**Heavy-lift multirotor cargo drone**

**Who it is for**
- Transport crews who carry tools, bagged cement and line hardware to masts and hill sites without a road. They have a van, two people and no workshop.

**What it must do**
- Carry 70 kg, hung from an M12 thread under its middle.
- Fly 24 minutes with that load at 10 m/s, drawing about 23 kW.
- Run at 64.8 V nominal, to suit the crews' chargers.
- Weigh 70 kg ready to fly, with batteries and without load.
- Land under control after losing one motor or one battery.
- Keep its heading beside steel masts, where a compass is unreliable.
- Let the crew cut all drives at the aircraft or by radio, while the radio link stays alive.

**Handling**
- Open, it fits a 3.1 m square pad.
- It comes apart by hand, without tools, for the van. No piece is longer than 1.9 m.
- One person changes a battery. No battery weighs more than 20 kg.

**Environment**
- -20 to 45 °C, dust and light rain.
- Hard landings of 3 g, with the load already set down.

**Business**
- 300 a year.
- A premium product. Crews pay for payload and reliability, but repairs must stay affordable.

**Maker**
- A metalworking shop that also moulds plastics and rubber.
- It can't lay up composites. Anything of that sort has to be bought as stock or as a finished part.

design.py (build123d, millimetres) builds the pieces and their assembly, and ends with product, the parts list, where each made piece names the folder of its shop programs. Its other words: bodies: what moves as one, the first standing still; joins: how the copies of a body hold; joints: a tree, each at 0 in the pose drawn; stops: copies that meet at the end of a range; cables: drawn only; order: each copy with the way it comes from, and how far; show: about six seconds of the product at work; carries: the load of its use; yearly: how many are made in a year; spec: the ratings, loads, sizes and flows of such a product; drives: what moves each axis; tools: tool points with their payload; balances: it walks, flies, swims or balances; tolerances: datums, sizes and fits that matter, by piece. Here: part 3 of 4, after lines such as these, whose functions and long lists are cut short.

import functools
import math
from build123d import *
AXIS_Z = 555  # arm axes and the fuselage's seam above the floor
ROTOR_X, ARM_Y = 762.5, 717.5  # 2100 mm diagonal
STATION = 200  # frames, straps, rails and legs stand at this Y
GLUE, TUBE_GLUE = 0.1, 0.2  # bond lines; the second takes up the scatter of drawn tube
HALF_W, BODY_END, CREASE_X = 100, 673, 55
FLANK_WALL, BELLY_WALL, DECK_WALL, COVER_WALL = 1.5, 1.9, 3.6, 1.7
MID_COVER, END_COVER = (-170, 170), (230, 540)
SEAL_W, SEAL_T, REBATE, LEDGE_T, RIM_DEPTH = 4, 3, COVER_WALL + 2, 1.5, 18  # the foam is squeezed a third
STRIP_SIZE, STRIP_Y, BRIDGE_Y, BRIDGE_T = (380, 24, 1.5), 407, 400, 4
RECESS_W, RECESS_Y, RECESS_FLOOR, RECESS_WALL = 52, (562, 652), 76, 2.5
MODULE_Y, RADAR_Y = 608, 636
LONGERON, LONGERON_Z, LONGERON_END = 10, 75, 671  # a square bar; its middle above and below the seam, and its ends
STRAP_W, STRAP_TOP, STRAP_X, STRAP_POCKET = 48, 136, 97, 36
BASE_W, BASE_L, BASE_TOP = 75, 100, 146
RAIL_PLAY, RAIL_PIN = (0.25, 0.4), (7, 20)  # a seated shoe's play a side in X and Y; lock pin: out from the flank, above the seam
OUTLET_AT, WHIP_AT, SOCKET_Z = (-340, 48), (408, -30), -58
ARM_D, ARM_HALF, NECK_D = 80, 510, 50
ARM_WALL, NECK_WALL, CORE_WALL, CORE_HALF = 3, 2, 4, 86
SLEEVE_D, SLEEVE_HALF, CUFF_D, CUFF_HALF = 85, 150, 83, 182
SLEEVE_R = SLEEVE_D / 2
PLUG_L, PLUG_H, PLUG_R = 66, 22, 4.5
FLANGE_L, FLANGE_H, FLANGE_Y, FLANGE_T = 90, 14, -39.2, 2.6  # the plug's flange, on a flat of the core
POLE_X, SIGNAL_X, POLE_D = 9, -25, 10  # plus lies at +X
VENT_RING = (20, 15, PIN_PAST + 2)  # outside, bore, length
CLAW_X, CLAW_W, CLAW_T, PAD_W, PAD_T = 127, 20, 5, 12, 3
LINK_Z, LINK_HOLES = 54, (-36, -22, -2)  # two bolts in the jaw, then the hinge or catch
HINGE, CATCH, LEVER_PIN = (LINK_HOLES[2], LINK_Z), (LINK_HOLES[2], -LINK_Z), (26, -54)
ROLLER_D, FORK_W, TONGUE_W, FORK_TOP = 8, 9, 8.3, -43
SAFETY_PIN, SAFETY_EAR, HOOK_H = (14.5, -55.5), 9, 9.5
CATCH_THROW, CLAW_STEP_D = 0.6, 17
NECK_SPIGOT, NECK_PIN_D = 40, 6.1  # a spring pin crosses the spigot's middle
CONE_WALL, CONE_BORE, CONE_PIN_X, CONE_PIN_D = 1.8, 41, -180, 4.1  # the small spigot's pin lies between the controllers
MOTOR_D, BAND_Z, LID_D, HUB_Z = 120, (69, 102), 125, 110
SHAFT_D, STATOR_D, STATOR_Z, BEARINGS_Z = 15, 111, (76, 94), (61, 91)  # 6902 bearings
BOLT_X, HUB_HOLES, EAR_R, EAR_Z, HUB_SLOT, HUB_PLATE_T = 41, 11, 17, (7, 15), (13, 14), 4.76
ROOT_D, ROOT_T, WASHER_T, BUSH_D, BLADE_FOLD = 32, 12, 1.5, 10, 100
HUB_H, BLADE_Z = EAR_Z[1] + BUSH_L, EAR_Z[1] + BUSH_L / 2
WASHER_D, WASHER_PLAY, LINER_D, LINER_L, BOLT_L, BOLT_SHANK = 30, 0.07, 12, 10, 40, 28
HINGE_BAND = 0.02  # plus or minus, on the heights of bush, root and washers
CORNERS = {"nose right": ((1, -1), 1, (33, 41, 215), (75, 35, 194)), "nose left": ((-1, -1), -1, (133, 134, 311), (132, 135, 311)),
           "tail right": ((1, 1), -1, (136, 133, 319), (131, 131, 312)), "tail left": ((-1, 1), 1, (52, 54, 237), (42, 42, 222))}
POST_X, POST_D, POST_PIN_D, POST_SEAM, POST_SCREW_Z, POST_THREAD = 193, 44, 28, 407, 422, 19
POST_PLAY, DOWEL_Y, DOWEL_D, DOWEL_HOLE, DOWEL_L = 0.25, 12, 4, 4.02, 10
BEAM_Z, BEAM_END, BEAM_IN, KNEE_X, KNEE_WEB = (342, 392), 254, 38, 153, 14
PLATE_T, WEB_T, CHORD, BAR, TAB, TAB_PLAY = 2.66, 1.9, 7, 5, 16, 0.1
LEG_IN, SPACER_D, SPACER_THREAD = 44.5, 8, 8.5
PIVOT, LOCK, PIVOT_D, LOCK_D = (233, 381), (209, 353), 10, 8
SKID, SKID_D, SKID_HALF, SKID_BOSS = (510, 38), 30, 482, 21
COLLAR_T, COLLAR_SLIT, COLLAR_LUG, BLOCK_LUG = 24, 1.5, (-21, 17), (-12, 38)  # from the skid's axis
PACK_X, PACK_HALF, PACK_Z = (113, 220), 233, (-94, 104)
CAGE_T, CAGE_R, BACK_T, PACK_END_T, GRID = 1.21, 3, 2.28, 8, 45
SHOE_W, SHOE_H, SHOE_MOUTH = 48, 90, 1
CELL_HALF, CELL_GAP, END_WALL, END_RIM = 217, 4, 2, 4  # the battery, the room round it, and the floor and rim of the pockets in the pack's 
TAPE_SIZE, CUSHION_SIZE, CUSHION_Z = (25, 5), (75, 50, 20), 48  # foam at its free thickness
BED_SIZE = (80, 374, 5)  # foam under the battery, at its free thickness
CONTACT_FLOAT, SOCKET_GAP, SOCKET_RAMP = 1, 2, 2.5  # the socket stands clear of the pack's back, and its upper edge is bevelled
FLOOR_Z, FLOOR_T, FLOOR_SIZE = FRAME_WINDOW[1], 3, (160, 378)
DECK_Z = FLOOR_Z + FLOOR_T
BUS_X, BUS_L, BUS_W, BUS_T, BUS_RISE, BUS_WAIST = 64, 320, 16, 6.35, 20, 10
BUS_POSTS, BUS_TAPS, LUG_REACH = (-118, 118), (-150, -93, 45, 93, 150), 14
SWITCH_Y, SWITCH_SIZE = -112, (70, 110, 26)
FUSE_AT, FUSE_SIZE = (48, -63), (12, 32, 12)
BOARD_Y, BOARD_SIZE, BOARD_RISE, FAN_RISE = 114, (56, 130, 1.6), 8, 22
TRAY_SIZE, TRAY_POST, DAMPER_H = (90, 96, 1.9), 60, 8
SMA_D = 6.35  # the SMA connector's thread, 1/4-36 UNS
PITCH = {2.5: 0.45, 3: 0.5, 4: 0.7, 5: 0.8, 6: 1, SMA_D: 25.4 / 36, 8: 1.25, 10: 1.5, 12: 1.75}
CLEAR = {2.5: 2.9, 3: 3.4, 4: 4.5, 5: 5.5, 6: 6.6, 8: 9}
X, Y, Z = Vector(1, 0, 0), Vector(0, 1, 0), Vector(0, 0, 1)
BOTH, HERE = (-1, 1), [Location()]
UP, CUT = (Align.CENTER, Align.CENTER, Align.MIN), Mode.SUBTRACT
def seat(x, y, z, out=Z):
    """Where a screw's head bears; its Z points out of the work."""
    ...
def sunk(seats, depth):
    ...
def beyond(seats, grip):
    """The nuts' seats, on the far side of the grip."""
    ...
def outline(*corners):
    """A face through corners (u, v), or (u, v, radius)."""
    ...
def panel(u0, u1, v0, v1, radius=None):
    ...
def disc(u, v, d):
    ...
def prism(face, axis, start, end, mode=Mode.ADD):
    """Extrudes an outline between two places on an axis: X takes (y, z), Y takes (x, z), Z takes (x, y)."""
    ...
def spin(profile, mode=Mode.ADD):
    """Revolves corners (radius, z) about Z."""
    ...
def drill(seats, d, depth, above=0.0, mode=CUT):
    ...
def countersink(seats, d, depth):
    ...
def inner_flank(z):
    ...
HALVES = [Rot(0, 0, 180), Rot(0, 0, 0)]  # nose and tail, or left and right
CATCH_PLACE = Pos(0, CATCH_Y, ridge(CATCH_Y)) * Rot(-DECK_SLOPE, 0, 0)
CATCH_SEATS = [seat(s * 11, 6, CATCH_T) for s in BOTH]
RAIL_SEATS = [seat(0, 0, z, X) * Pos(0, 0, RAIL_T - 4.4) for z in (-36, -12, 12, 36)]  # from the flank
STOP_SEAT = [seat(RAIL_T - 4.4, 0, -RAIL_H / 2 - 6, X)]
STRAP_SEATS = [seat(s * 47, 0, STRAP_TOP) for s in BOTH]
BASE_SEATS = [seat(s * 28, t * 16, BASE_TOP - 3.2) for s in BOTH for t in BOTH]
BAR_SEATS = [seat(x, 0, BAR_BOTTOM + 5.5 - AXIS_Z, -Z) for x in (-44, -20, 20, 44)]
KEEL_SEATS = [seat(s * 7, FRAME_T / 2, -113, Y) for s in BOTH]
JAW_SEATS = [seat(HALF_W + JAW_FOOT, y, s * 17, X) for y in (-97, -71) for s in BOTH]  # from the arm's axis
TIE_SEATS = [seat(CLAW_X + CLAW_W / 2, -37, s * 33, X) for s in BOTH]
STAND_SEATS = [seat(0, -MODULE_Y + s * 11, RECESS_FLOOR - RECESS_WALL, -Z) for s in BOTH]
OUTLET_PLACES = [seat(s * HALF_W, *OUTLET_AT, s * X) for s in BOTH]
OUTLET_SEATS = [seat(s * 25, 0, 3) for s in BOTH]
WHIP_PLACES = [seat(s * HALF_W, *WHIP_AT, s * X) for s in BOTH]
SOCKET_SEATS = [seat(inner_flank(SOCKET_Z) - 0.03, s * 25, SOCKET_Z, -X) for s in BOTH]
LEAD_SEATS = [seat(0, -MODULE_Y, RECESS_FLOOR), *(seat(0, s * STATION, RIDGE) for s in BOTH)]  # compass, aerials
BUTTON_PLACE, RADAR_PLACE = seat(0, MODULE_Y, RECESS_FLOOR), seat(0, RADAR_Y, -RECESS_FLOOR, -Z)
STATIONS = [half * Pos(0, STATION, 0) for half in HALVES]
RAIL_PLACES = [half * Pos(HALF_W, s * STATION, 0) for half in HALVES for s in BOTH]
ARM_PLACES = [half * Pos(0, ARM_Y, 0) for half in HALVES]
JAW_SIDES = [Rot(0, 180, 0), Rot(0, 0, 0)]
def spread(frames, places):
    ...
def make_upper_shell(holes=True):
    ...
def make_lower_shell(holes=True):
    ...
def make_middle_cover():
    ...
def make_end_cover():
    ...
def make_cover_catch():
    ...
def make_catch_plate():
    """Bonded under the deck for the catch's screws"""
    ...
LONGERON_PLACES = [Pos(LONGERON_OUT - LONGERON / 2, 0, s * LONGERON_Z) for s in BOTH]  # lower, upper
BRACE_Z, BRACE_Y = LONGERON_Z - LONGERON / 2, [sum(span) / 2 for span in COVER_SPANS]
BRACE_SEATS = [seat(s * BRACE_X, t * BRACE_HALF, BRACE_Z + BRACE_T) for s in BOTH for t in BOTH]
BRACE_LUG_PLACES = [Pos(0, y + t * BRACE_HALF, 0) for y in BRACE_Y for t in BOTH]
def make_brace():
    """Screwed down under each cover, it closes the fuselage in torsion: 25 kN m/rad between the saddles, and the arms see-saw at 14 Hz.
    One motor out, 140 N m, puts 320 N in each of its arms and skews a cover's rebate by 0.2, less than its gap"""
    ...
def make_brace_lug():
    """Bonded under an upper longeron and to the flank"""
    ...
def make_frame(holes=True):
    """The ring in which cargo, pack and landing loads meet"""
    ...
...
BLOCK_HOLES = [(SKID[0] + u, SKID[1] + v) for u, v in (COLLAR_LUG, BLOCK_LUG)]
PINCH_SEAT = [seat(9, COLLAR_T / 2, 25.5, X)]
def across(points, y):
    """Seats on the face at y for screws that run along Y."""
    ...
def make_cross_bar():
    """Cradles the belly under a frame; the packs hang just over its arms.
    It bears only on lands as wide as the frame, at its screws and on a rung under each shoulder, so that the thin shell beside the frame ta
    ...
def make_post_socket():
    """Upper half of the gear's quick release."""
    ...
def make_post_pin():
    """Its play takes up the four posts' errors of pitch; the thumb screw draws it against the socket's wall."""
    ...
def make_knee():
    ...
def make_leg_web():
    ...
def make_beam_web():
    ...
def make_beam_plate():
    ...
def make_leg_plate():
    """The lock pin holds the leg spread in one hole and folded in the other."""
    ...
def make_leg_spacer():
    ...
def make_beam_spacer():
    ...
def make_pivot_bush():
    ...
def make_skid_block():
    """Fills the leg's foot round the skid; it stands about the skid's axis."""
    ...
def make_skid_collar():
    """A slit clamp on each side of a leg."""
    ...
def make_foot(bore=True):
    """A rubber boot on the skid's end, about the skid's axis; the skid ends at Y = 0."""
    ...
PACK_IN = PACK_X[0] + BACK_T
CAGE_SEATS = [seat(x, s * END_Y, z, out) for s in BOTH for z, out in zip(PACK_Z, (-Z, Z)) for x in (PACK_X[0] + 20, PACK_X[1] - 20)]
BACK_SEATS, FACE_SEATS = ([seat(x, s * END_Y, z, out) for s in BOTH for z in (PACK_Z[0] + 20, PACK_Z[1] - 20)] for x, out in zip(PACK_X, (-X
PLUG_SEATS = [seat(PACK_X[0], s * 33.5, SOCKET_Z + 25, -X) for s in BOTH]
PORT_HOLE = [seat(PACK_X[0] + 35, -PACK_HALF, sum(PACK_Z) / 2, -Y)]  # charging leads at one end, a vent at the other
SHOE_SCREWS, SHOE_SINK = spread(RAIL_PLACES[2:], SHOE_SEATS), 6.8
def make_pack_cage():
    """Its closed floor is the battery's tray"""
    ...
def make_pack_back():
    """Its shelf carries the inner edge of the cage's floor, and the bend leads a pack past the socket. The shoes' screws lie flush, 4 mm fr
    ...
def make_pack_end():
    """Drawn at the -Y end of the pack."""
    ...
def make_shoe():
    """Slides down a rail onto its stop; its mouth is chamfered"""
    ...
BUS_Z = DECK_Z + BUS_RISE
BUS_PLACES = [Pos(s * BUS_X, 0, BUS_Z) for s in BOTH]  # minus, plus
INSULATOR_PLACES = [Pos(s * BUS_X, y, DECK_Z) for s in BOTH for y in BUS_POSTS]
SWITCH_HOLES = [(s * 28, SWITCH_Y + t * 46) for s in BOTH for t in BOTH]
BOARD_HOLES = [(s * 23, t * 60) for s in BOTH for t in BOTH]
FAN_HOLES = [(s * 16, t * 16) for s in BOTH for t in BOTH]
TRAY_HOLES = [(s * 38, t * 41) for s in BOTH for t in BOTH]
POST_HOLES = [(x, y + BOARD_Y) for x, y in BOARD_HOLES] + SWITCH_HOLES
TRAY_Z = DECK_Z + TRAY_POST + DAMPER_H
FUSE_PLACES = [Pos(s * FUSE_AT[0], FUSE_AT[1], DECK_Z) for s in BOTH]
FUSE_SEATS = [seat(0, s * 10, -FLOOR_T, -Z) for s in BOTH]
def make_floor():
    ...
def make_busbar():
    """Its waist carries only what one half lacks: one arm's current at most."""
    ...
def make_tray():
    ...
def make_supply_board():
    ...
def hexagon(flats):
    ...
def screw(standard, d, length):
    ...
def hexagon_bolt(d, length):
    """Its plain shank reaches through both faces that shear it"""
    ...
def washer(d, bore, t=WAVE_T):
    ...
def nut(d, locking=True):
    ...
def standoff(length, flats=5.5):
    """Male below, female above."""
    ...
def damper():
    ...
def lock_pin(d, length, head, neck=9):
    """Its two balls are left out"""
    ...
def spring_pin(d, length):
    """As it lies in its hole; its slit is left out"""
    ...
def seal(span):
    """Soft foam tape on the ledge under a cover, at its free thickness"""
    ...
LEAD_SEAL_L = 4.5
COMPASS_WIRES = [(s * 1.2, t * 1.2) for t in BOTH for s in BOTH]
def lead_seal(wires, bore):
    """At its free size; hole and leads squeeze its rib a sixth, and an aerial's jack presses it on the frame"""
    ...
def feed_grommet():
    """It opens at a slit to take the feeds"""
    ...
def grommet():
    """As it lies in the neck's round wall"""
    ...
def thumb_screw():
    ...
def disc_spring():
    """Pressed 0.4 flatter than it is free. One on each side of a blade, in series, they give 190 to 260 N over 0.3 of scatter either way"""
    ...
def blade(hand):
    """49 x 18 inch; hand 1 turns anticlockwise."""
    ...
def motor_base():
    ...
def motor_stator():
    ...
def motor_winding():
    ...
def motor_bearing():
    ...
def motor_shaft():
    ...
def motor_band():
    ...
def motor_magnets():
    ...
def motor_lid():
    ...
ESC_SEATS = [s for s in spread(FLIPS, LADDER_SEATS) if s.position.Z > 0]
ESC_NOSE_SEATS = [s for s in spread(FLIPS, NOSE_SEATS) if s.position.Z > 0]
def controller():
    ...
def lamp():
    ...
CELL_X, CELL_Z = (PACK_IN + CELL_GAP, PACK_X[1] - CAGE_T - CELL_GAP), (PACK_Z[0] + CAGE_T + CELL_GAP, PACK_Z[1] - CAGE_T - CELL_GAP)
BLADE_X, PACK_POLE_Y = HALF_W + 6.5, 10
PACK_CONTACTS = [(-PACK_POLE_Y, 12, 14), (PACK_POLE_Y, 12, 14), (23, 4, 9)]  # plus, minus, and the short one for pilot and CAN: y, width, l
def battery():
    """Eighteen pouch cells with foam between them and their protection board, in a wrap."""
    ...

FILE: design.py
def battery_tape():
    """Wound round the battery; the case squeezes it a fifth, like the bed"""
    (x0, x1), (z0, z1), (w, t) = CELL_X, CELL_Z, TAPE_SIZE
    with BuildPart() as tape:
        prism(panel(x0 - t, x1 + t, z0 - t, z1 + t, 8 + t) - panel(x0, x1, z0, z1, 8), "Y", -w / 2, w / 2)
    return tape.part


def battery_bed():
    """Stuck under the battery between its tapes, it carries every cell but the two at the ends: 5 kPa at rest, 15 in a 3 g landing"""
    (w, l, t), x = BED_SIZE, sum(CELL_X) / 2
    with BuildPart() as bed:
        prism(panel(x - w / 2, x + w / 2, -l / 2, l / 2), "Z", CELL_Z[0] - t, CELL_Z[0])
    return bed.part


def cushion():
    """On the floor of a pack end's pocket. The battery squeezes it 30%, and may swell 8 mm more at each end"""
    w, h, t = CUSHION_SIZE
    with BuildPart() as pad:
        prism(panel(-w / 2, w / 2, -h / 2, h / 2), "Y", END_WALL - PACK_HALF, END_WALL - PACK_HALF + t)
    return pad.part


def pack_plug():
    """The live side: its floating contacts lie deep in slots"""
    mouth = SOCKET_Z + 12.5
    with BuildPart() as plug:
        prism(panel(-28, 28, mouth, mouth + 26, 2), "X", HALF_W + 1, PACK_IN)
        prism(panel(-38, 38, mouth, mouth + 26, 2), "X", PACK_IN, PACK_IN + 6.5)
        for y, w, _ in PACK_CONTACTS:
            prism(Pos(BLADE_X, y) * panel(-2 - CONTACT_FLOAT, 2 + CONTACT_FLOAT, -w / 2 - CONTACT_FLOAT, w / 2 + CONTACT_FLOAT), "Z", mouth, mouth + 16, CUT)
        drill(PLUG_SEATS, 3, BACK_T + 6.5)
    return plug.part


def vent():
    return turned([(0, 0), (9.5, 0), (9.5, 0.8), (6.5, 1.2), (0, 1.2)])


def pack_socket():
    """Its tapered blades are dead while no pack stands on them"""
    top, front = SOCKET_Z + 12, PACK_X[0] - SOCKET_GAP
    with BuildPart() as socket:
        prism(panel(-31, 31, SOCKET_Z - 12, top, 2), "X", HALF_W, front)
        prism(outline((front - SOCKET_RAMP + 0.5, top), (front, top), (front, top - 2 * SOCKET_RAMP)), "Y", -32, 32, CUT)
        prism(panel(-19, 19, SOCKET_Z - 8, SOCKET_Z + 8, 3), "X", HALF_W - 17, HALF_W)
        for y, w, length in PACK_CONTACTS:
            loft([Pos(BLADE_X, y, top + z) * panel(back - 2, 2 - back, back - w / 2, w / 2 - back) for z, back in ((0, 0), (length - 4, 0), (length, 1.5))], ruled=True)
        drill(SOCKET_SEATS, 4, 12)
    return socket.part


def charge_port():
    with BuildPart() as port:
        prism(panel(PACK_X[0] + 8, PACK_X[0] + 62, -28, 24, 4), "Y", -PACK_HALF - 12, -PACK_HALF)
        prism(panel(PACK_X[0] + 13, PACK_X[0] + 49, -14, 19, 2), "Y", -PACK_HALF - 12, -PACK_HALF - 10, CUT)
    return port.part


ARM_POLES = [seat(x, -SLEEVE_R, 0, Y) for x in (SIGNAL_X, -POLE_X, POLE_X)]  # signals, minus, plus
PLUG_BACK, BLOCK_HALF, BLOCK_FRONT, BLOCK_FOOT = -26, (34, 19.5), 8, 6
BLOCK_SEATS = [seat(s * POLE_X, PLUG_BACK + BLOCK_FOOT, 0, Y) for s in BOTH]
LANE_Z, LANES_Y = 11, (10.5, 16, 23)  # a controller's signal, minus and plus lead in the arm
LEAD_PLUG, LEAD_PLUG_TAB = (26, 17, 21), 8.5  # along the arm, across it, and toward the hatch; its grip
LEAD_PINS = [(-8, 6), (1, 6), (9, 5)]  # plus, minus, signals: place along the arm, diameter
LEAD_PLUG_PLACES = [Plane((s * (BLOCK_HALF[0] - LEAD_PLUG[0] / 2), BLOCK_FRONT, t * LANE_Z), x_dir=s * X, z_dir=Y).location for s in BOTH for t in BOTH]

def arm_socket():
    """Its contacts float 0.5 mm, so that the pins carry the arm"""
    with BuildPart() as socket:
        prism(panel(-PLUG_L / 2 - 1.8, PLUG_L / 2 + 1.8, -PLUG_H / 2 - 0.8, PLUG_H / 2 + 0.8, PLUG_R), "Y", SOCKET_FACE - 10, -SLEEVE_R - 1)
        prism(panel(-49, 49, -PLUG_H / 2 - 0.8, PLUG_H / 2 + 0.8, PLUG_R), "Y", SOCKET_FACE - 3, SOCKET_FACE)
        drill(ARM_POLES, POLE_D + 1, 15)
        drill(ARM_SOCKET_SEATS, CLEAR[3], 3)
    return socket.part


def arm_plug():
    """Its flange takes the push of mating and sets its depth"""
    with BuildPart() as plug:
        prism(panel(-FLANGE_L / 2, FLANGE_L / 2, -FLANGE_H / 2, FLANGE_H / 2, PLUG_R), "Y", FLANGE_Y - FLANGE_T, FLANGE_Y)
        drill(FLANGE_SEATS, CLEAR[3], FLANGE_T)
        countersink(FLANGE_SEATS, 6.72, 1.66)
        prism(panel(-PLUG_L / 2, PLUG_L / 2, -PLUG_H / 2, PLUG_H / 2, PLUG_R), "Y", -SLEEVE_R - 0.5, PLUG_BACK)
        drill(ARM_POLES, POLE_D, 11.5, mode=Mode.ADD)
        with Locations(*sunk(ARM_POLES, 13)):
            Cone(POLE_D / 2 - 1.5, POLE_D / 2, 1.5, align=UP)
        drill(BLOCK_SEATS, 5, BLOCK_FOOT + 12)
    return plug.part


def fuse_block():
    """Screwed on the arm plug's poles, behind the hatch; each controller has a fuse in it and a socket that faces the hatch"""
    x, z = BLOCK_HALF
    with BuildPart() as block:
        prism(panel(-PLUG_L / 2, PLUG_L / 2, -PLUG_H / 2, PLUG_H / 2, PLUG_R), "Y", PLUG_BACK, PLUG_BACK + BLOCK_FOOT)
        prism(panel(-x, x, -z, z, 1), "Y", PLUG_BACK + BLOCK_FOOT, BLOCK_FRONT)
        drill(BLOCK_SEATS, CLEAR[5], BLOCK_FOOT)
        drill(BLOCK_SEATS, 10, 0, BLOCK_FRONT - PLUG_BACK)
        for x, d in LEAD_PINS:
            drill(spread(LEAD_PLUG_PLACES, [Pos(x, 0, 0)]), d, 7.5)
    return block.part


def lead_plug():
    """Pushed straight in from the hatch and pulled by its grip. Its crimped contacts click in once the leads are drawn through the neck"""
    l, w, h = LEAD_PLUG
    with BuildPart() as plug:
        prism(panel(-l / 2, l / 2, -w / 2, w / 2, 2), "Z", 0, h)
        prism(panel(-7, 7, h, h + LEAD_PLUG_TAB, 1), "Y", -1.5, 1.5)
        for x, d in LEAD_PINS:
            with Locations((x, 0, -7)):
                Cone(d / 2 - 0.8, d / 2, 1, align=UP)
            drill([seat(x, 0, 0)], d, 6, mode=Mode.ADD)
    return plug.part


def fuse_holder():
    w, l, h = FUSE_SIZE
    with BuildPart() as holder:
        prism(panel(-w / 2, w / 2, -l / 2, l / 2, 2), "Z", 0, h)
        drill(FUSE_SEATS, 3, FLOOR_T + 7)
    return holder.part


def outlet():
    with BuildPart() as socket:
        prism(panel(-31, 31, -10, 10, 6), "Z", 0, 3)
        prism(panel(-18, 18, -7, 7, 3), "Z", -16, 0)
        drill([seat(s * 9, 0, 3) for s in BOTH], 11, 10)
        drill([seat(s * 9, 0, 1) for s in BOTH], 6, 8, mode=Mode.ADD)
        drill(OUTLET_SEATS, CLEAR[3], 3)
    return socket.part


JACK_THREAD, JACK_TOP = 6, BASE_TOP + 7


def aerial():
    return turned([(0, 9), (SMA_D / 2, 9), (SMA_D / 2, 0), (13.5, 0), (13.5, 12), (12, 14), (12, 55, 2.5), (0, 55)])


def aerial_jack():
    """It stays in the strap with its lead when aerial and base come off"""
    with BuildPart() as jack:
        spin([(0, STRAP_TOP - JACK_THREAD), (5, STRAP_TOP - JACK_THREAD), (5, STRAP_TOP), (SMA_D / 2, STRAP_TOP), (SMA_D / 2, JACK_TOP), (0, JACK_TOP)])
        prism(hexagon(13), "Z", STRAP_TOP, STRAP_TOP + 5)
    return jack.part


def whip():
    with BuildPart() as rod:
        spin([(0, -11), (3, -11), (3, 0), (6, 0), (6, 13, 2), (0, 13)])
        extrude(Plane.XZ.offset(-88) * disc(0, 8, 8), 88, dir=-Y)
    return rod.part


def button():
    return turned([(0, -24), (8, -24), (8, 0), (9.5, 0), (9.5, 1.5), (6, 2.5), (6, 3.5), (0, 3.5)])


def radar():
    """An altimeter on its own mast."""
    with BuildPart() as unit:
        spin([(0, -12), (4, -12), (4, 0), (9, 0), (9, 3), (4, 3), (4, 82), (0, 82)])
        prism(panel(-22, 22, -6, 62, 4), "Z", 76, 90)
    return unit.part


def module():
    with BuildPart() as unit:
        prism(panel(-24, 24, -MODULE_Y - 28, -MODULE_Y + 28, 4), "Z", STAND_TOP, STAND_TOP + 11)
        prism(disc(0, -MODULE_Y, 17), "Z", STAND_TOP + 11, STAND_TOP + 17)
        drill(MODULE_SEATS, 3, 12)
    return unit.part


SWITCH_Z = DECK_Z + BOARD_RISE
SWITCH_TOP = SWITCH_Z + SWITCH_SIZE[2] + 8
SWITCH_SEATS = [seat(x, y, SWITCH_Z + 3) for x, y in SWITCH_HOLES]
SWITCH_POLES = [(s * 14, SWITCH_Y + t * 42) for t in (1, -1) for s in (1, -1)]  # right pack, left pack, two out


def soft_start():
    w, l, h = SWITCH_SIZE
    with BuildPart() as switch:
        prism(panel(-w / 2, w / 2, SWITCH_Y - l / 2, SWITCH_Y + l / 2, 4), "Z", SWITCH_Z, SWITCH_Z + h)
        for k in range(-4, 5):
            prism(panel(7 * k - 2, 7 * k + 2, SWITCH_Y - 28, SWITCH_Y + 28), "Z", SWITCH_Z + h - 10, SWITCH_Z + h, CUT)
        with Locations(*SWITCH_SEATS):  # wells for its screws
            Box(12, 14, h, align=UP, mode=CUT)
        drill([seat(x, y, SWITCH_TOP) for x, y in SWITCH_POLES], 15, 8, mode=Mode.ADD)
        drill(SWITCH_SEATS, CLEAR[3], 3)
    return switch.part


def insulator():
    with BuildPart() as post:
        prism(hexagon(17), "Z", 0, BUS_RISE)
        drill([seat(0, 0, BUS_RISE), seat(0, 0, 0, -Z)], 5, 8.5)
    return post.part


LUG_T, LUG_H, LUG_WASHER_T = 2, 22, 1.5


def lug(barrel):
    """An angled ring terminal; its barrel stands at -Y."""
    with BuildPart() as ring:
        prism(panel(-7.5, 7.5, -LUG_REACH - 6.5, 7.5, 4), "Z", 0, LUG_T)
        prism(disc(0, -LUG_REACH, barrel), "Z", LUG_T, LUG_H)
        drill([seat(0, 0, LUG_T)], 6.4, LUG_T)
    return ring.part


def fan():
    with BuildPart() as frame:
        prism(panel(-20, 20, -20, 20, 3) - disc(0, 0, 37), "Z", 0, 10)
        prism(disc(0, 0, 20), "Z", 0, 10)
        with Locations((0, 0, 5)), PolarLocations(14, 7):
            Box(10.4, 9, 1.2, rotation=(35, 0, 0))
        drill([seat(x, y, 10) for x, y in FAN_HOLES], CLEAR[3], 10)
    return frame.part


AVIONICS = {"Flight controller": (-37, 3, 24), "Radio and RTK unit": (7, 37, 18)}  # from x, to x, height
AVIONICS_Y = 33


def avionics(x0, x1, high):
    with BuildPart() as case:
        prism(panel(x0, x1, -AVIONICS_Y, AVIONICS_Y, 3), "Z", 0, high)
        chamfer(case.faces().sort_by(Axis.Z)[-1].edges(), 1.5)
    return case.part


def longeron():
    with BuildPart() as bar:
        prism(panel(-LONGERON / 2, LONGERON / 2, -LONGERON / 2, LONGERON / 2), "Y", -LONGERON_END, LONGERON_END)
    return bar.part


def arm_tube():
    with BuildPart() as tube:
        prism(disc(0, 0, ARM_D) - disc(0, 0, ARM_D - 2 * ARM_WALL), "X", CORE_HALF, ARM_HALF)
        drill(TUBE_PIN_SEATS[1:], NECK_PIN_D, SLEEVE_D)
        drill(spread([Pos(ROTOR_X, 0, 0)], NECK_PIN_SEAT), NECK_PIN_D, ARM_D)
    return tube.part


def skid():
    with BuildPart() as tube:
        prism(disc(0, 0, SKID_D) - disc(0, 0, SKID_D - 4), "Y", -SKID_HALF, SKID_HALF)
        chamfer(tube.edges().filter_by(GeomType.CIRCLE).group_by(SortBy.RADIUS)[-1], 1)
    return tube.part


# ================================================================ where the copies stand: for each piece, its frames and its places in a frame
BODY = [Pos(0, 0, AXIS_Z)]
ENDS = spread(BODY, HALVES)  # nose, tail; for the packs left, right
ARMS = spread(BODY, ARM_PLACES)
JAWS = spread(ARMS, JAW_SIDES)
LOCKS = spread(ARMS, [Pos(s * CLAW_X, 0, 0) for s in BOTH])
LUGS = spread(JAWS, [Pos(CLAW_X, 0, 0)])
FRAMES = spread(BODY, STATIONS)
RAILS = spread(BODY, RAIL_PLACES)
BRACES = spread(BODY, [Pos(0, y, 0) for y in BRACE_Y])
PODS = [Pos(sx * ROTOR_X, sy * ARM_Y, AXIS_Z) * Rot(0, 0, 90 - 90 * sx) for (sx, sy), *_ in CORNERS.values()]
UNITS = spread(PODS, FLIPS)
ROTOR_NAMES = [f"{corner} {level} rotor" for corner in CORNERS for level in ("upper", "lower")]
HEADINGS = [headings for _, _, *both in CORNERS.values() for headings in both]
HANDS = [hand * s for _, hand, *_ in CORNERS.values() for s in (1, -1)]  # 1: anticlockwise from above
ROTORS = [Pos(unit.position) * Rot(0, 0, headings[0]) * FLIPS[k % 2] for k, (unit, headings) in enumerate(zip(UNITS, HEADINGS))]
HUBS = spread(ROTORS, [Pos(0, 0, HUB_Z)])
BLADES = [[Pos((hub * Pos(s * BOLT_X, 0, BLADE_Z)).position) * Rot(0, 0, heading) for s, heading in zip((1, -1), headings[1:])] for hub, headings in zip(HUBS, HEADINGS)]
BEAMS = [Pos(0, s * STATION, 0) for s in BOTH]
LEGS = spread(HALVES, BEAMS)  # the left two, then the right two
AT_SKID = Pos(SKID[0], 0, SKID[1])
COLLARS = spread(LEGS, [AT_SKID * Pos(0, y, 0) for y in (-LEG_OUT - COLLAR_T, LEG_OUT)])
BOARD = [BODY[0] * Pos(0, BOARD_Y, DECK_Z + BOARD_RISE)]
TRAY = [BODY[0] * Pos(0, 0, TRAY_Z)]
CATCHES = spread(ENDS, [CATCH_PLACE])
OUTLETS = spread(BODY, OUTLET_PLACES)
HEAVY_LUGS = [Pos(s * BUS_X, y, BUS_Z + BUS_T) * Rot(0, 0, 180 * (y < 0)) for s in BOTH for y in BUS_TAPS[:2] + BUS_TAPS[3:]]
LIGHT_LUGS = [Pos(-BUS_X, BUS_TAPS[2], BUS_Z + BUS_T)]
POSTS = spread(LEGS, [Pos(POST_X, 0, 0)])
PACK_ENDS = [Location(), Pos(0, 0, sum(PACK_Z)) * Rot(180, 0, 0)]


def web_place(a, b):
    return Plane((a[0], 0, a[1]), x_dir=(b[0] - a[0], 0, b[1] - a[1]), z_dir=(a[1] - b[1], 0, b[0] - a[0])).location


def on_blades(side, distance):
    """On both blade bolts, that far from the root's middle toward the hub plate (1) or the motor (-1)."""
    return [seat(s * BOLT_X, 0, BLADE_Z + side * distance, side * Z) for s in (1, -1)]


def stack(points, z):
    return [Pos(x, y, z) for x, y in points]


WHERE = {
    "Lower shell": (BODY, HERE), "Upper shell": (BODY, HERE), "Middle cover": (BODY, HERE), "End cover": (ENDS, HERE),
    "Middle seal": (BODY, HERE), "End seal": (ENDS, HERE), "Lead seal": (BODY, sunk(LEAD_SEATS[1:], DECK_WALL + GLUE)), "Compass seal": (BODY, sunk(LEAD_SEATS[:1], LEAD_SEAL_L + 0.1)),
    "Longeron": (ENDS, LONGERON_PLACES), "Brace lug": (ENDS, BRACE_LUG_PLACES), "Brace": (BRACES, HERE), "Brace screw": (BRACES, BRACE_SEATS),
    "Seam strip": (ENDS, [Pos(0, y, 0) for y in (-STRIP_Y, 0, STRIP_Y)]), "Cable bridge": (ENDS, [Pos(0, BRIDGE_Y, 0)]), "Feed grommet": (ENDS, [Pos(0, BRIDGE_Y, 0)]),
    "Cover catch": (CATCHES, HERE), "Catch screw": (CATCHES, CATCH_SEATS), "Catch plate": (CATCHES, HERE),
    "Frame": (FRAMES, HERE), "Keel": (BODY, HERE), "Keel screw": (FRAMES, KEEL_SEATS),
    "Strap": (FRAMES, HERE), "Strap screw": (FRAMES, STRAP_SEATS), "Aerial base": (FRAMES, HERE), "Base screw": (FRAMES, BASE_SEATS),
    "Aerial jack": (FRAMES, HERE), "Aerial": (FRAMES, [Pos(0, 0, BASE_TOP)]),
    "Rail": (RAILS, HERE), "Rail stop": (RAILS, HERE), "Rail screw": (RAILS, RAIL_SEATS + STOP_SEAT),
    "Module stand": (BODY, HERE), "Stand screw": (BODY, STAND_SEATS), "Compass module": (BODY, HERE), "Module screw": (BODY, MODULE_SEATS),
    "Radar": (BODY, [RADAR_PLACE]), "Radar nut": (BODY, beyond([RADAR_PLACE], RECESS_WALL)),
    "Arming button": (BODY, [BUTTON_PLACE]), "Button nut": (BODY, beyond([BUTTON_PLACE], RECESS_WALL)),
    "Whip aerial": (BODY, [p * Rot(0, 0, 90 - 90 * s) for p, s in zip(WHIP_PLACES, BOTH)]), "Whip nut": (BODY, beyond(WHIP_PLACES, HALF_W - inner_flank(WHIP_AT[1] - 4))),
    "Outlet": (OUTLETS, HERE), "Outlet screw": (OUTLETS, OUTLET_SEATS), "Outlet nut": (OUTLETS, beyond(OUTLET_SEATS, 3 + HALF_W - inner_flank(OUTLET_AT[1] + 2))),
    "Pack socket": (ENDS, HERE), "Pack socket screw": (ENDS, SOCKET_SEATS),
    # electrics
    "Floor": (BODY, HERE), "Floor screw": (BODY, FLOOR_SEATS), "Soft-start switch": (BODY, HERE), "Switch screw": (BODY, SWITCH_SEATS),
    "Insulator": (BODY, INSULATOR_PLACES), "Insulator screw": (BODY, beyond(INSULATOR_PLACES, FLOOR_T)), "Busbar": (BODY, BUS_PLACES),
    "Busbar screw": (BODY, sunk(INSULATOR_PLACES, -BUS_RISE - BUS_T)), "Cable lug": (BODY, HEAVY_LUGS), "Ring terminal": (BODY, LIGHT_LUGS),
    "Terminal washer": (BODY, sunk(HEAVY_LUGS + LIGHT_LUGS, -LUG_T)), "Terminal screw": (BODY, sunk(HEAVY_LUGS + LIGHT_LUGS, -LUG_T - LUG_WASHER_T)),  # the conical washers are drawn flat
    "Fuse holder": (BODY, FUSE_PLACES), "Holder screw": (BODY, spread(FUSE_PLACES, FUSE_SEATS)),
    "Supply board": (BOARD, HERE), "Board post": (BODY, stack(POST_HOLES, DECK_Z)), "Board screw": (BOARD, stack(BOARD_HOLES, BOARD_SIZE[2])),
    "Fan post": (BOARD, stack(FAN_HOLES, BOARD_SIZE[2])), "Fan nut": (BOARD, beyond(stack(FAN_HOLES, 0), 0)), "Fan": (BOARD, [Pos(0, 0, BOARD_SIZE[2] + FAN_RISE)]),
    "Fan screw": (BOARD, stack(FAN_HOLES, BOARD_SIZE[2] + FAN_RISE + 10)),
    "Post nut": (BODY, beyond(stack(POST_HOLES + TRAY_HOLES, FLOOR_Z), 0)),
    "Tray post": (BODY, stack(TRAY_HOLES, DECK_Z)), "Damper": (TRAY, stack(TRAY_HOLES, -DAMPER_H)), "Tray": (TRAY, HERE), "Tray screw": (TRAY, stack(TRAY_HOLES, TRAY_SIZE[2])),
    "Flight controller": (TRAY, [Pos(0, 0, TRAY_SIZE[2])]), "Radio and RTK unit": (TRAY, [Pos(0, 0, TRAY_SIZE[2])]),
    # arm locks
    "Saddle": (ARMS, HERE), "Arm socket": (ARMS, HERE), "Arm socket screw": (ARMS, ARM_SOCKET_SEATS), "Vent ring": (ARMS, beyond(PIN_PLACES, -SOCKET_FACE)),
    "Nut plate": (JAWS, HERE), "Jaw": (JAWS, HERE), "Jaw screw": (JAWS, JAW_SEATS), "Tie screw": (JAWS, TIE_SEATS),
    "Link": (LUGS, [Pos(x, 0, s * LINK_Z) for x in (-CLAW_W / 2 - LINK_T, CLAW_W / 2) for s in BOTH]),
    "Link bolt": (LUGS, LINK_SEATS), "Link nut": (LUGS, beyond(LINK_SEATS, CLAW_W + 2 * LINK_T)),
    "Roller": (LOCKS, [seat(-CLAW_W / 2, *HINGE, X)]), "Eccentric catch": (LOCKS, [seat(-CLAW_W / 2, CATCH[0], CATCH[1] - CATCH_THROW, X)]),
    "Claw": (LOCKS, HERE), "Claw pad": (LOCKS, HERE), "Lever": (LOCKS, HERE), "Lever bolt": (LOCKS, sunk(LEVER_SEAT, 0.1)), "Lever nut": (LOCKS, beyond(LEVER_SEAT, CLAW_W - 0.1)),
    "Lever spring": (LOCKS, [seat(FORK_W / 2 - 0.58, *LEVER_PIN, X)]), "Claw spring": (LOCKS, [seat(CLAW_STEP_X + 0.05, *HINGE, X)]),
    "Safety pin": ([lock * seat(s * (CLAW_W / 2 - 0.1), *SAFETY_PIN, s * X) for lock, s in zip(LOCKS, 2 * BOTH)], HERE),
    # arms and pods
    "Arm tube": (PODS, [Pos(-ROTOR_X, 0, 0)]), "Tube pin": (ARMS, TUBE_PIN_SEATS), "Arm core": (ARMS, HERE), "Sleeve": (ARMS, HERE),
    "Arm plug": (ARMS, HERE), "Flange screw": (ARMS, FLANGE_SEATS), "Hatch": (ARMS, HERE), "Hatch screw": (ARMS, HATCH_SEATS),
    "Locating pin": (ARMS, PIN_PLACES[:1]), "Key pin": (ARMS, PIN_PLACES[1:]), "Pin screw": (ARMS, PIN_SEATS),
    "Fuse block": (ARMS, HERE), "Block screw": (ARMS, BLOCK_SEATS), "Power plug": (ARMS, LEAD_PLUG_PLACES),
    "Neck cone": (PODS, HERE), "Neck": (PODS, HERE), "Neck pin": (PODS, NECK_PIN_SEAT), "Cone pin": (PODS, CONE_PIN_SEAT),
    "Cheek": (PODS, FLIPS), "Cheek screw": (PODS, spread(FLIPS, CHEEK_SEATS + NOSE_SEATS)),
    "Cross bolt": (PODS, CROSS_SEAT), "Cross nut": (PODS, beyond(CROSS_SEAT, 2 * CHEEK_R)),
    "Ladder": (PODS, FLIPS), "Ladder screw": (PODS, spread(FLIPS, LADDER_SEATS)),
    "Pod cap": (PODS, HERE), "Cap screw": (PODS, spread(FLIPS, CAP_SEATS)), "Lamp": (PODS, spread(FLIPS, [LAMP_PLACE])),
    "Motor seat": (UNITS, HERE), "Motor screw": (UNITS, MOTOR_SEATS), "Controller": (UNITS, HERE), "Grommet": (UNITS, HERE),
    "Motor base": (UNITS, HERE), "Motor stator": (UNITS, HERE), "Motor winding": (UNITS, HERE), "Motor bearing": (UNITS, [Pos(0, 0, z) for z in BEARINGS_Z]),
    "Motor shaft": (ROTORS, HERE), "Motor band": (ROTORS, HERE), "Motor magnets": (ROTORS, HERE), "Motor lid": (ROTORS, HERE),
    # propellers
    "Hub": (HUBS, HERE), "Hub plate": (HUBS, HERE), "Hub screw": (HUBS, HUB_SEATS), "Blade bolt": (HUBS, BOLT_SEATS),
    "Blade nut": (HUBS, beyond(BOLT_SEATS, HUB_H + HUB_PLATE_T - EAR_Z[0])), "Blade bush": (HUBS, [Pos(s * BOLT_X, 0, EAR_Z[1]) for s in (1, -1)]),
    "Inner washer": (HUBS, on_blades(-1, ROOT_T / 2)), "Outer washer": (HUBS, on_blades(1, ROOT_T / 2)),
    "Blade spring": (HUBS, on_blades(-1, ROOT_T / 2 + WASHER_T) + on_blades(1, ROOT_T / 2 + WASHER_T)), "Blade liner": (HUBS, on_blades(1, -LINER_L / 2)),
    "Blade CCW": ([b for pair, hand in zip(BLADES, HANDS) if hand > 0 for b in pair], HERE), "Blade CW": ([b for pair, hand in zip(BLADES, HANDS) if hand < 0 for b in pair], HERE),
    # gear
    "Cross bar": (BEAMS, HERE), "Cross bar screw": (FRAMES, BAR_SEATS),
    "Post socket": (POSTS, HERE), "Post top screw": (LEGS, POST_TOP_SEAT), "Post pin": (POSTS, HERE), "Post foot screw": (LEGS, POST_FOOT_SEAT),
    "Post dowel": (POSTS, sunk(DOWEL_PLACES, DOWEL_L / 2)), "Thumb screw": (POSTS, THUMB_SEAT), "Knee": (LEGS, HERE),
    "Beam plate": (BEAMS, [Pos(0, s * (BEAM_IN + PLATE_T) / 2, 0) for s in BOTH]), "Beam web": (BEAMS, [web_place(*ends) for ends in BEAM_WEBS]),
    "Beam spacer": (BEAMS, [seat(x, -BEAM_IN / 2, z, Y) for x, z in BEAM_SPACERS]),
    "Beam screw": (BEAMS, [p for s in BOTH for p in across(BEAM_SPACERS + [(t * x, z) for t in BOTH for x, z in KNEE_HOLES], s * BEAM_OUT)]),
    "Leg plate": (LEGS, [Pos(0, s * (LEG_IN + PLATE_T) / 2, 0) for s in BOTH]), "Leg web": (LEGS, [web_place(*ends) for ends in LEG_WEBS]),
    "Leg spacer": (LEGS, [seat(x, -LEG_IN / 2, z, Y) for x, z in LEG_SPACERS]), "Leg screw": (LEGS, [p for s in BOTH for p in across(LEG_SPACERS + BLOCK_HOLES[1:], s * LEG_OUT)]),
    "Pivot bush": (LEGS, [seat(PIVOT[0], -LEG_IN / 2, PIVOT[1], Y)]), "Pivot bolt": (LEGS, across([PIVOT], -LEG_OUT)), "Pivot nut": (LEGS, across([PIVOT], LEG_OUT)),
    "Leg pin": ([leg * across([LOCK], s * LEG_OUT)[0] for leg, s in zip(LEGS, 2 * BOTH)], HERE), "Skid block": (LEGS, [AT_SKID]),
    "Skid collar": (COLLARS, HERE), "Pinch screw": (COLLARS, PINCH_SEAT), "Collar screw": (LEGS, [p for s in BOTH for p in across(BLOCK_HOLES[:1], s * (LEG_OUT + COLLAR_T))]),
    "Skid": (HALVES, [AT_SKID]), "Foot": (HALVES, [AT_SKID * half * Pos(0, SKID_HALF, 0) for half in HALVES]),
    # packs
    "Pack cage": (ENDS, HERE), "Pack back": (ENDS, HERE), "Pack end": (ENDS, PACK_ENDS), "Battery": (ENDS, HERE), "Battery bed": (ENDS, HERE),
    "Battery tape": (ENDS, [Pos(0, s * STATION, 0) for s in BOTH]), "Cushion": (ENDS, spread(PACK_ENDS, [Pos(sum(CELL_X) / 2, 0, sum(PACK_Z) / 2 + s * CUSHION_Z) for s in BOTH])),
    "Cage screw": (ENDS, CAGE_SEATS + FACE_SEATS + BACK_SEATS), "Shoe": (ENDS, RAIL_PLACES[2:]), "Shoe screw": (ENDS, SHOE_SCREWS), "Charge port": (ENDS, HERE),
    "Pack plug": (ENDS, HERE), "Plug screw": (ENDS, PLUG_SEATS),
    "Vent": (spread(ENDS, beyond(PORT_HOLE, 2 * PACK_HALF)) + spread(ARMS, beyond(PIN_PLACES, VENT_RING[2] - SOCKET_FACE)), HERE),  # one on each pack and on each vent ring
    "Pack pin": (ENDS, [seat(HALF_W + RAIL_PIN[0], s * (STATION + SHOE_W / 2), RAIL_PIN[1], s * Y) for s in BOTH]),
}
SCREWS = {  # each that has no lock nut carries a thread-locking patch, which also seals it
    "Catch screw": ("ISO7380", 3, 10), "Keel screw": ("ISO4762", 6, 30), "Strap screw": ("ISO7380", 5, 20), "Base screw": ("ISO4762", 3, 12), "Rail screw": ("ISO4762", 4, 20),
    "Stand screw": ("ISO7380", 4, 12), "Module screw": ("ISO4762", 3, 10), "Outlet screw": ("ISO7380", 3, 10), "Pack socket screw": ("ISO7380", 4, 10),
    "Floor screw": ("ISO7380", 4, 10), "Switch screw": ("ISO7380", 3, 8), "Insulator screw": ("ISO7380", 5, 10), "Busbar screw": ("ISO4762", 5, 12), "Terminal screw": ("ISO4762", 6, 10),
    "Board screw": ("ISO7380", 3, 6), "Fan screw": ("ISO4762", 3, 16), "Tray screw": ("ISO7380", 3, 6), "Arm socket screw": ("ISO4762", 3, 10),
    "Jaw screw": ("ISO4762", 5, 14), "Tie screw": ("ISO4762", 5, 45), "Link bolt": ("ISO7380", 5, 35), "Lever bolt": ("ISO7380", 5, 30),
    "Hatch screw": ("ISO10642", 2.5, 8), "Pin screw": ("ISO7380", 5, 12), "Cheek screw": ("ISO7380", 5, 14), "Cross bolt": ("ISO4762", 5, 70),
    "Ladder screw": ("ISO7380", 3, 8), "Cap screw": ("ISO7380", 4, 10), "Motor screw": ("ISO4762", 5, 16), "Hub screw": ("ISO10642", 5, 45),
    "Cross bar screw": ("ISO4762", 5, 25), "Post top screw": ("ISO7380", 8, 20), "Post foot screw": ("ISO4762", 8, 30), "Beam screw": ("ISO7380", 4, 10), "Leg screw": ("ISO7380", 4, 10),
    "Pivot bolt": ("ISO7380", 6, 60), "Pinch screw": ("ISO4762", 4, 16), "Collar screw": ("ISO4762", 4, 35), "Cage screw": ("ISO7380", 3, 8), "Shoe screw": ("ISO10642", 3, 10),
    "Plug screw": ("ISO7380", 3, 8), "Holder screw": ("ISO7380", 3, 8), "Block screw": ("ISO4762", 5, 16), "Brace screw": ("ISO7380", 5, 10), "Flange screw": ("ISO10642", 3, 8),
}
LOCK_NUTS = {"Link nut": 5, "Lever nut": 5, "Cross nut": 5, "Blade nut": 6, "Pivot nut": 6, "Outlet nut": 3, "Fan nut": 3, "Post nut": 3}
PLAIN_NUTS = {"Radar nut": 8, "Whip nut": 6}  # with thread lock

def placed(name, piece=None):
    """All copies of a piece; screws and nuts come from their tables."""
    if piece is None:
        piece = screw(*SCREWS[name]) if name in SCREWS else nut((LOCK_NUTS | PLAIN_NUTS)[name], name in LOCK_NUTS)
    return [place * piece for place in spread(*WHERE[name])]


if __name__ == "__main__":
    assembly = Compound(children=[
        *placed("Lower shell", make_lower_shell()),  # Lower shell
        *placed("Upper shell", make_upper_shell()),  # Upper shell
        *placed("Middle cover", make_middle_cover()),  # Middle cover
        *placed("End cover", make_end_cover()),  # End cover
        *placed("Middle seal", seal(MID_COVER)),  # Middle seal
        *placed("End seal", seal(END_COVER)),  # End seal
        *placed("Lead seal", lead_seal([(0, 0)], 2.8)),  # Lead seal
        *placed("Compass seal", lead_seal(COMPASS_WIRES, 1.4)),  # Compass seal
        *placed("Longeron", longeron()),  # Longeron
        *placed("Brace lug", make_brace_lug()),  # Brace lug
        *placed("Brace", make_brace()),  # Brace
        *placed("Brace screw"),  # Brace screw
        *placed("Seam strip", make_seam_strip()),  # Seam strip
        *placed("Cable bridge", make_cable_bridge()),  # Cable bridge
        *placed("Feed grommet", feed_grommet()),  # Feed grommet
        *placed("Cover catch", make_cover_catch()),  # Cover catch
        *placed("Catch screw"),  # Catch screw
        *placed("Catch plate", make_catch_plate()),  # Catch plate
        *placed("Frame", make_frame()),  # Frame
        *placed("Keel", make_keel()),  # Keel
        *placed("Keel screw"),  # Keel screw
        *placed("Strap", make_strap()),  # Strap
        *placed("Strap screw"),  # Strap screw
        *placed("Aerial base", make_aerial_base()),  # Aerial base
        *placed("Base screw"),  # Base screw
        *placed("Aerial jack", aerial_jack()),  # Aerial jack
        *placed("Aerial", aerial()),  # Aerial
        *placed("Rail", make_rail()),  # Rail
        *placed("Rail stop", make_rail_stop()),  # Rail stop
        *placed("Rail screw"),  # Rail screw
        *placed("Module stand", make_module_stand()),  # Module stand
        *placed("Stand screw"),  # Stand screw
        *placed("Compass module", module()),  # Compass module
        *placed("Module screw"),  # Module screw
        *placed("Radar", radar()),  # Radar
        *placed("Radar nut"),  # Radar nut
        *placed("Arming button", button()),  # Arming button
        *placed("Button nut", nut(16, False)),  # Button nut
        *placed("Whip aerial", whip()),  # Whip aerial
        *placed("Whip nut"),  # Whip nut
        *placed("Outlet", outlet()),  # Outlet
        *placed("Outlet screw"),  # Outlet screw
        *placed("Outlet nut"),  # Outlet nut
        *placed("Pack socket", pack_socket()),  # Pack socket
        *placed("Pack socket screw"),  # Pack socket screw
        *placed("Floor", make_floor()),  # Floor
        *placed("Floor screw"),  # Floor screw
        *placed("Soft-start switch", soft_start()),  # Soft-start switch
        *placed("Switch screw"),  # Switch screw
        *placed("Insulator", insulator()),  # Insulator
        *placed("Insulator screw"),  # Insulator screw
        *placed("Busbar", make_busbar()),  # Busbar
        *placed("Busbar screw"),  # Busbar screw
        *placed("Cable lug", lug(12.5)),  # Cable lug
        *placed("Ring terminal", lug(6.5)),  # Ring terminal
        *placed("Terminal washer", washer(14, 6.4, LUG_WASHER_T)),  # Terminal washer
        *placed("Terminal screw"),  # Terminal screw
        *placed("Fuse holder", fuse_holder()),  # Fuse holder
        *placed("Holder screw"),  # Holder screw
        *placed("Supply board", make_supply_board()),  # Supply board
        *placed("Board post", standoff(BOARD_RISE)),  # Board post
        *placed("Board screw"),  # Board screw
        *placed("Fan post", standoff(FAN_RISE)),  # Fan post
        *placed("Fan nut"),  # Fan nut
        *placed("Fan", fan()),  # Fan
        *placed("Fan screw"),  # Fan screw
        *placed("Post nut"),  # Post nut
        *placed("Tray post", standoff(TRAY_POST)),  # Tray post
        *placed("Damper", damper()),  # Damper
        *placed("Tray", make_tray()),  # Tray
        *placed("Tray screw"),  # Tray screw
        *placed("Flight controller", avionics(*AVIONICS["Flight controller"])),  # Flight controller
        *placed("Radio and RTK unit", avionics(*AVIONICS["Radio and RTK unit"])),  # Radio and RTK unit
        *placed("Saddle", make_saddle()),  # Saddle
        *placed("Arm socket", arm_socket()),  # Arm socket
        *placed("Arm socket screw"),  # Arm socket screw
        *placed("Vent ring", make_vent_ring()),  # Vent ring
        *placed("Nut plate", make_nut_plate()),  # Nut plate
        *placed("Jaw", make_jaw()),  # Jaw
        *placed("Jaw screw"),  # Jaw screw
        *placed("Tie screw"),  # Tie screw
        *placed("Link", make_link()),  # Link
        *placed("Link bolt"),  # Link bolt
        *placed("Link nut"),  # Link nut
        *placed("Roller", make_roller()),  # Roller
        *placed("Eccentric catch", make_eccentric_catch()),  # Eccentric catch
        *placed("Claw", make_claw()),  # Claw
        *placed("Claw pad", make_claw_pad()),  # Claw pad
        *placed("Claw spring", washer(16, 8.4)),  # Claw spring
        *placed("Lever", make_lever()),  # Lever
        *placed("Lever bolt"),  # Lever bolt
        *placed("Lever nut"),  # Lever nut
        *placed("Lever spring", washer(10, 5.3)),  # Lever spring
        *placed("Safety pin", lock_pin(4, 25, 11)),  # Safety pin
        *placed("Arm tube", arm_tube()),  # Arm tube
        *placed("Tube pin", spring_pin(NECK_PIN_D, SLEEVE_D)),  # Tube pin
        *placed("Arm core", make_arm_core()),  # Arm core
        *placed("Sleeve", make_sleeve()),  # Sleeve
        *placed("Arm plug", arm_plug()),  # Arm plug
        *placed("Flange screw"),  # Flange screw
        *placed("Fuse block", fuse_block()),  # Fuse block
        *placed("Block screw"),  # Block screw
        *placed("Power plug", lead_plug()),  # Power plug
        *placed("Hatch", make_hatch()),  # Hatch
        *placed("Hatch screw"),  # Hatch screw
        *placed("Locating pin", make_locating_pin()),  # Locating pin
        *placed("Key pin", make_key_pin()),  # Key pin
        *placed("Pin screw"),  # Pin screw
        *placed("Neck cone", make_neck_cone()),  # Neck cone
        *placed("Neck", make_neck()),  # Neck
        *placed("Cone pin", spring_pin(CONE_PIN_D, NECK_D)),  # Cone pin
        *placed("Neck pin", spring_pin(NECK_PIN_D, ARM_D)),  # Neck pin
        *placed("Cheek", make_cheek()),  # Cheek
        *placed("Cheek screw"),  # Cheek screw
        *placed("Cross bolt"),  # Cross bolt
        *placed("Cross nut"),  # Cross nut
        *placed("Ladder", make_ladder()),  # Ladder
        *placed("Ladder screw"),  # Ladder screw
        *placed("Pod cap", make_pod_cap()),  # Pod cap
        *placed("Cap screw"),  # Cap screw
        *placed("Lamp", lamp()),  # Lamp
        *placed("Motor seat", make_motor_seat()),  # Motor seat
        *placed("Motor screw"),  # Motor screw
        *placed("Controller", controller()),  # Controller
        *placed("Grommet", grommet()),  # Grommet
        *placed("Motor base", motor_base()),  # Motor base
        *placed("Motor stator", motor_stator()),  # Motor stator
        *placed("Motor winding", motor_winding()),  # Motor winding
        *placed("Motor bearing", motor_bearing()),  # Motor bearing
        *placed("Motor shaft", motor_shaft()),  # Motor shaft
        *placed("Motor band", motor_band()),  # Motor band
        *placed("Motor magnets", motor_magnets()),  # Motor magnets
        *placed("Motor lid", motor_lid()),  # Motor lid
        *placed("Hub", make_hub()),  # Hub
        *placed("Hub plate", make_hub_plate()),  # Hub plate
        *placed("Hub screw"),  # Hub screw
        *placed("Blade bolt", hexagon_bolt(6, BOLT_L)),  # Blade bolt
        *placed("Blade nut"),  # Blade nut
        *placed("Blade bush", make_blade_bush()),  # Blade bush
        *placed("Inner washer", make_blade_washer()),  # Inner washer
        *placed("Outer washer", make_blade_washer()),  # Outer washer
        *placed("Blade spring", disc_spring()),  # Blade spring
        *placed("Blade liner", turned(bush_profile(LINER_D, BUSH_D + 0.06, LINER_L))),  # Blade liner
        *placed("Blade CCW", blade(1)),  # Blade CCW
        *placed("Blade CW", blade(-1)),  # Blade CW
        *placed("Cross bar", make_cross_bar()),  # Cross bar
        *placed("Cross bar screw"),  # Cross bar screw
        *placed("Post socket", make_post_socket()),  # Post socket
        *placed("Post top screw"),  # Post top screw
        *placed("Post pin", make_post_pin()),  # Post pin
        *placed("Post foot screw"),  # Post foot screw
        *placed("Post dowel", turned(bush_profile(DOWEL_D, 0, DOWEL_L, 0.4))),  # Post dowel
        *placed("Thumb screw", thumb_screw()),  # Thumb screw
        *placed("Knee", make_knee()),  # Knee
        *placed("Beam plate", make_beam_plate()),  # Beam plate
        *placed("Beam web", make_beam_web()),  # Beam web
        *placed("Beam spacer", make_beam_spacer()),  # Beam spacer
        *placed("Beam screw"),  # Beam screw
        *placed("Leg plate", make_leg_plate()),  # Leg plate
        *placed("Leg web", make_leg_web()),  # Leg web
        *placed("Leg spacer", make_leg_spacer()),  # Leg spacer
        *placed("Leg screw"),  # Leg screw
        *placed("Pivot bush", make_pivot_bush()),  # Pivot bush
        *placed("Pivot bolt"),  # Pivot bolt
        *placed("Pivot nut"),  # Pivot nut
        *placed("Leg pin", lock_pin(LOCK_D, 2 * LEG_OUT + 8, 16)),  # Leg pin
        *placed("Skid block", make_skid_block()),  # Skid block
        *placed("Skid collar", make_skid_collar()),  # Skid collar
        *placed("Pinch screw"),  # Pinch screw
        *placed("Collar screw"),  # Collar screw
        *placed("Skid", skid()),  # Skid
        *placed("Foot", make_foot()),  # Foot
        *placed("Pack cage", make_pack_cage()),  # Pack cage
        *placed("Pack back", make_pack_back()),  # Pack back
        *placed("Pack end", make_pack_end()),  # Pack end
        *placed("Battery", battery()),  # Battery
        *placed("Battery tape", battery_tape()),  # Battery tape
        *placed("Battery bed", battery_bed()),  # Battery bed
        *placed("Cushion", cushion()),  # Cushion
        *placed("Cage screw"),  # Cage screw
        *placed("Shoe", make_shoe()),  # Shoe
        *placed("Shoe screw"),  # Shoe screw
        *placed("Charge port", charge_port()),  # Charge port
        *placed("Pack plug", pack_plug()),  # Pack plug
        *placed("Plug screw"),  # Plug screw
        *placed("Vent", vent()),  # Vent
        *placed("Pack pin", lock_pin(4, SHOE_W + 7, 11, 26)),  # Pack pin
    ])


# ================================================================ product
def of(name, *frames):
    """The names of a piece's copies: all, or those in the given frames."""
    places, each = WHERE[name]
    return [f"{name}-{k * len(each) + i + 1}" for k in frames or range(len(places)) for i in range(len(each))]


def one(name, k=0):
    return f"{name}-{k + 1}"


def gather(names, *frames):
    return [copy for name in names for copy in of(name, *frames)]


PLACE = {copy: place for name in WHERE for copy, place in zip(of(name), spread(*WHERE[name]))}


def point(frame, *p):
    return [round(v, 3) + 0.0 for v in (frame * Pos(*p)).position]


def way(frame, direction):
    return [round(v, 5) + 0.0 for v in (frame * Pos(direction)).position - frame.position]


def put(copies, direction=Z, frame=Location(), travel=80):
    return [{"put": copies, "from": way(frame, direction), "travel": travel}]


def drive(copies, travel=None, sense=1):
    """Steps that bring screws, nuts and pins in along their own axes."""
    ways = {}
    for copy in copies:
        name = copy.rsplit("-", 1)[0]
        ways.setdefault((tuple(way(PLACE[copy], Z * sense)), travel or (SCREWS[name][2] + 2 if name in SCREWS else 14)), []).append(copy)
    return [{"put": group, "from": list(direction), "travel": far} for (direction, far), group in ways.items()]


def aside(name, steps, direction=Z, frame=Location(), travel=120):
    """A group that is built on the bench, then put in."""
    return [{"group": name, "steps": steps}] + put(["@" + name], direction, frame, travel)


def thread(place, d, start, end, male=False):
    return {"male": male, "d": d, "pitch": PITCH.get(d, 1), "from": point(place, 0, 0, -start), "to": point(place, 0, 0, -end)}


def threads(seats, d, start, end):
    return [thread(s, d, start, end) for s in seats]


ANODISED, CARBON, BLACK, STEEL = "black anodised", "#1f2022 plastic", "black plastic", "stainless steel"
MADE = {
    ("bakelite", CARBON): ["Lower shell", "Upper shell", "Middle cover", "End cover"],
    ("aluminium 6061-T6", ANODISED): ["Strap", "Rail", "Rail stop", "Module stand", "Saddle", "Arm core", "Sleeve", "Neck", "Cheek", "Motor seat", "Ladder", "Cover catch", "Frame",
                                      "Nut plate", "Post socket", "Post pin", "Beam spacer", "Leg spacer", "Skid block", "Skid collar", "Pack end", "Shoe", "Tray", "Catch plate", "Brace lug",
                                      "Vent ring", "Neck cone"],
    ("aluminium 7075-T6", ANODISED): ["Keel", "Locating pin", "Key pin", "Jaw", "Claw", "Lever", "Hub", "Hub plate", "Cross bar", "Knee", "Beam plate", "Beam web", "Leg plate", "Leg web",
                                      "Link", "Brace"],
    ("aluminium 5052-H32", ANODISED): ["Hatch", "Pack cage", "Pack back"],
    ("stainless steel 303", STEEL): ["Roller", "Eccentric catch", "Blade bush", "Pivot bush"],
    ("ASA", BLACK): ["Aerial base", "Pod cap"],
    ("acetal (POM)", BLACK): ["Inner washer", "Outer washer"],
    ("rubber EPDM", "black rubber"): ["Foot", "Claw pad"],
    ("phenolic laminate", BLACK): ["Floor", "Seam strip", "Cable bridge"],
    ("copper", "copper"): ["Busbar"],
    ("FR4", "green"): ["Supply board"],
}
FOLDERS = {"Inner washer": "blade_washer", "Outer washer": "blade_washer"}
MOTOR = "outrunner motor 111 x 18, 60 rpm/V, 76 V, 3.1 kW (9.7 kW peak), on two sealed 6902 bearings"
SEAL_TAPE = f"soft closed-cell EPDM foam tape {SEAL_W} x {SEAL_T}, ASTM D1056 2A0 (under 14 kPa at 25 %)"
ORIGIN = Location()
STUD = [thread(ORIGIN, 3, 0, 7, True)]
BOUGHT = {  # name, finish, material, grams, threads
    "Motor base": (MOTOR, ANODISED, "aluminium", 190, threads(MOTOR_SEATS, 5, 7.5, 19)), "Motor stator": (MOTOR, "steel", "steel", 340, []),
    "Motor winding": (MOTOR, "copper", "copper", 270, []), "Motor bearing": (MOTOR, "steel", "steel", 16, []), "Motor shaft": (MOTOR, "steel", "steel", 85, []),
    "Motor band": (MOTOR, "#c9cacc paint", "steel", 150, []), "Motor magnets": (MOTOR, "nickel", "steel", 115, []),
    "Motor lid": (MOTOR, ANODISED, "aluminium", 135, threads([Pos(0, 0, HUB_Z) * s for s in HUB_SEATS], 5, HUB_H + HUB_PLATE_T, HUB_H + HUB_PLATE_T + 10)),
    **{f"Blade {hand}": (f"folding propeller blade 49 x 18 inch {hand}, carbon laminate on a foam core, solid root faced to {ROOT_T} +-{HINGE_BAND}, one of a balanced pair for 3000 rpm", CARBON, "carbon fibre", 170, [])
       for hand in ("CCW", "CW")},
    "Controller": ("potted FOC motor controller 80 V, 80 A from the rail (200 A peak), braking limited to 30 A, CAN and PWM, in a finned case", ANODISED, "aluminium", 430, threads(ESC_SEATS, 3, LADDER_T, 10) + threads(ESC_NOSE_SEATS, 5, 5.2, 18)),
    "Lamp": ("navigation lamp strip, three LEDs, 12 V 1.5 W", "white plastic", "PC", 4, []),
    "Battery": ("lithium-ion battery 18S 64.8 V 75 Ah 225 A (600 A for 60 s, charge pulse 240 A for 2 s) with fuse, protection board, thermistor and CAN", "#2f86d6 plastic", "cells", 15400, []),
    "Battery tape": ("closed-cell EPDM foam tape 25 x 5, 0.57 m", "black rubber", "foam", 9, []),
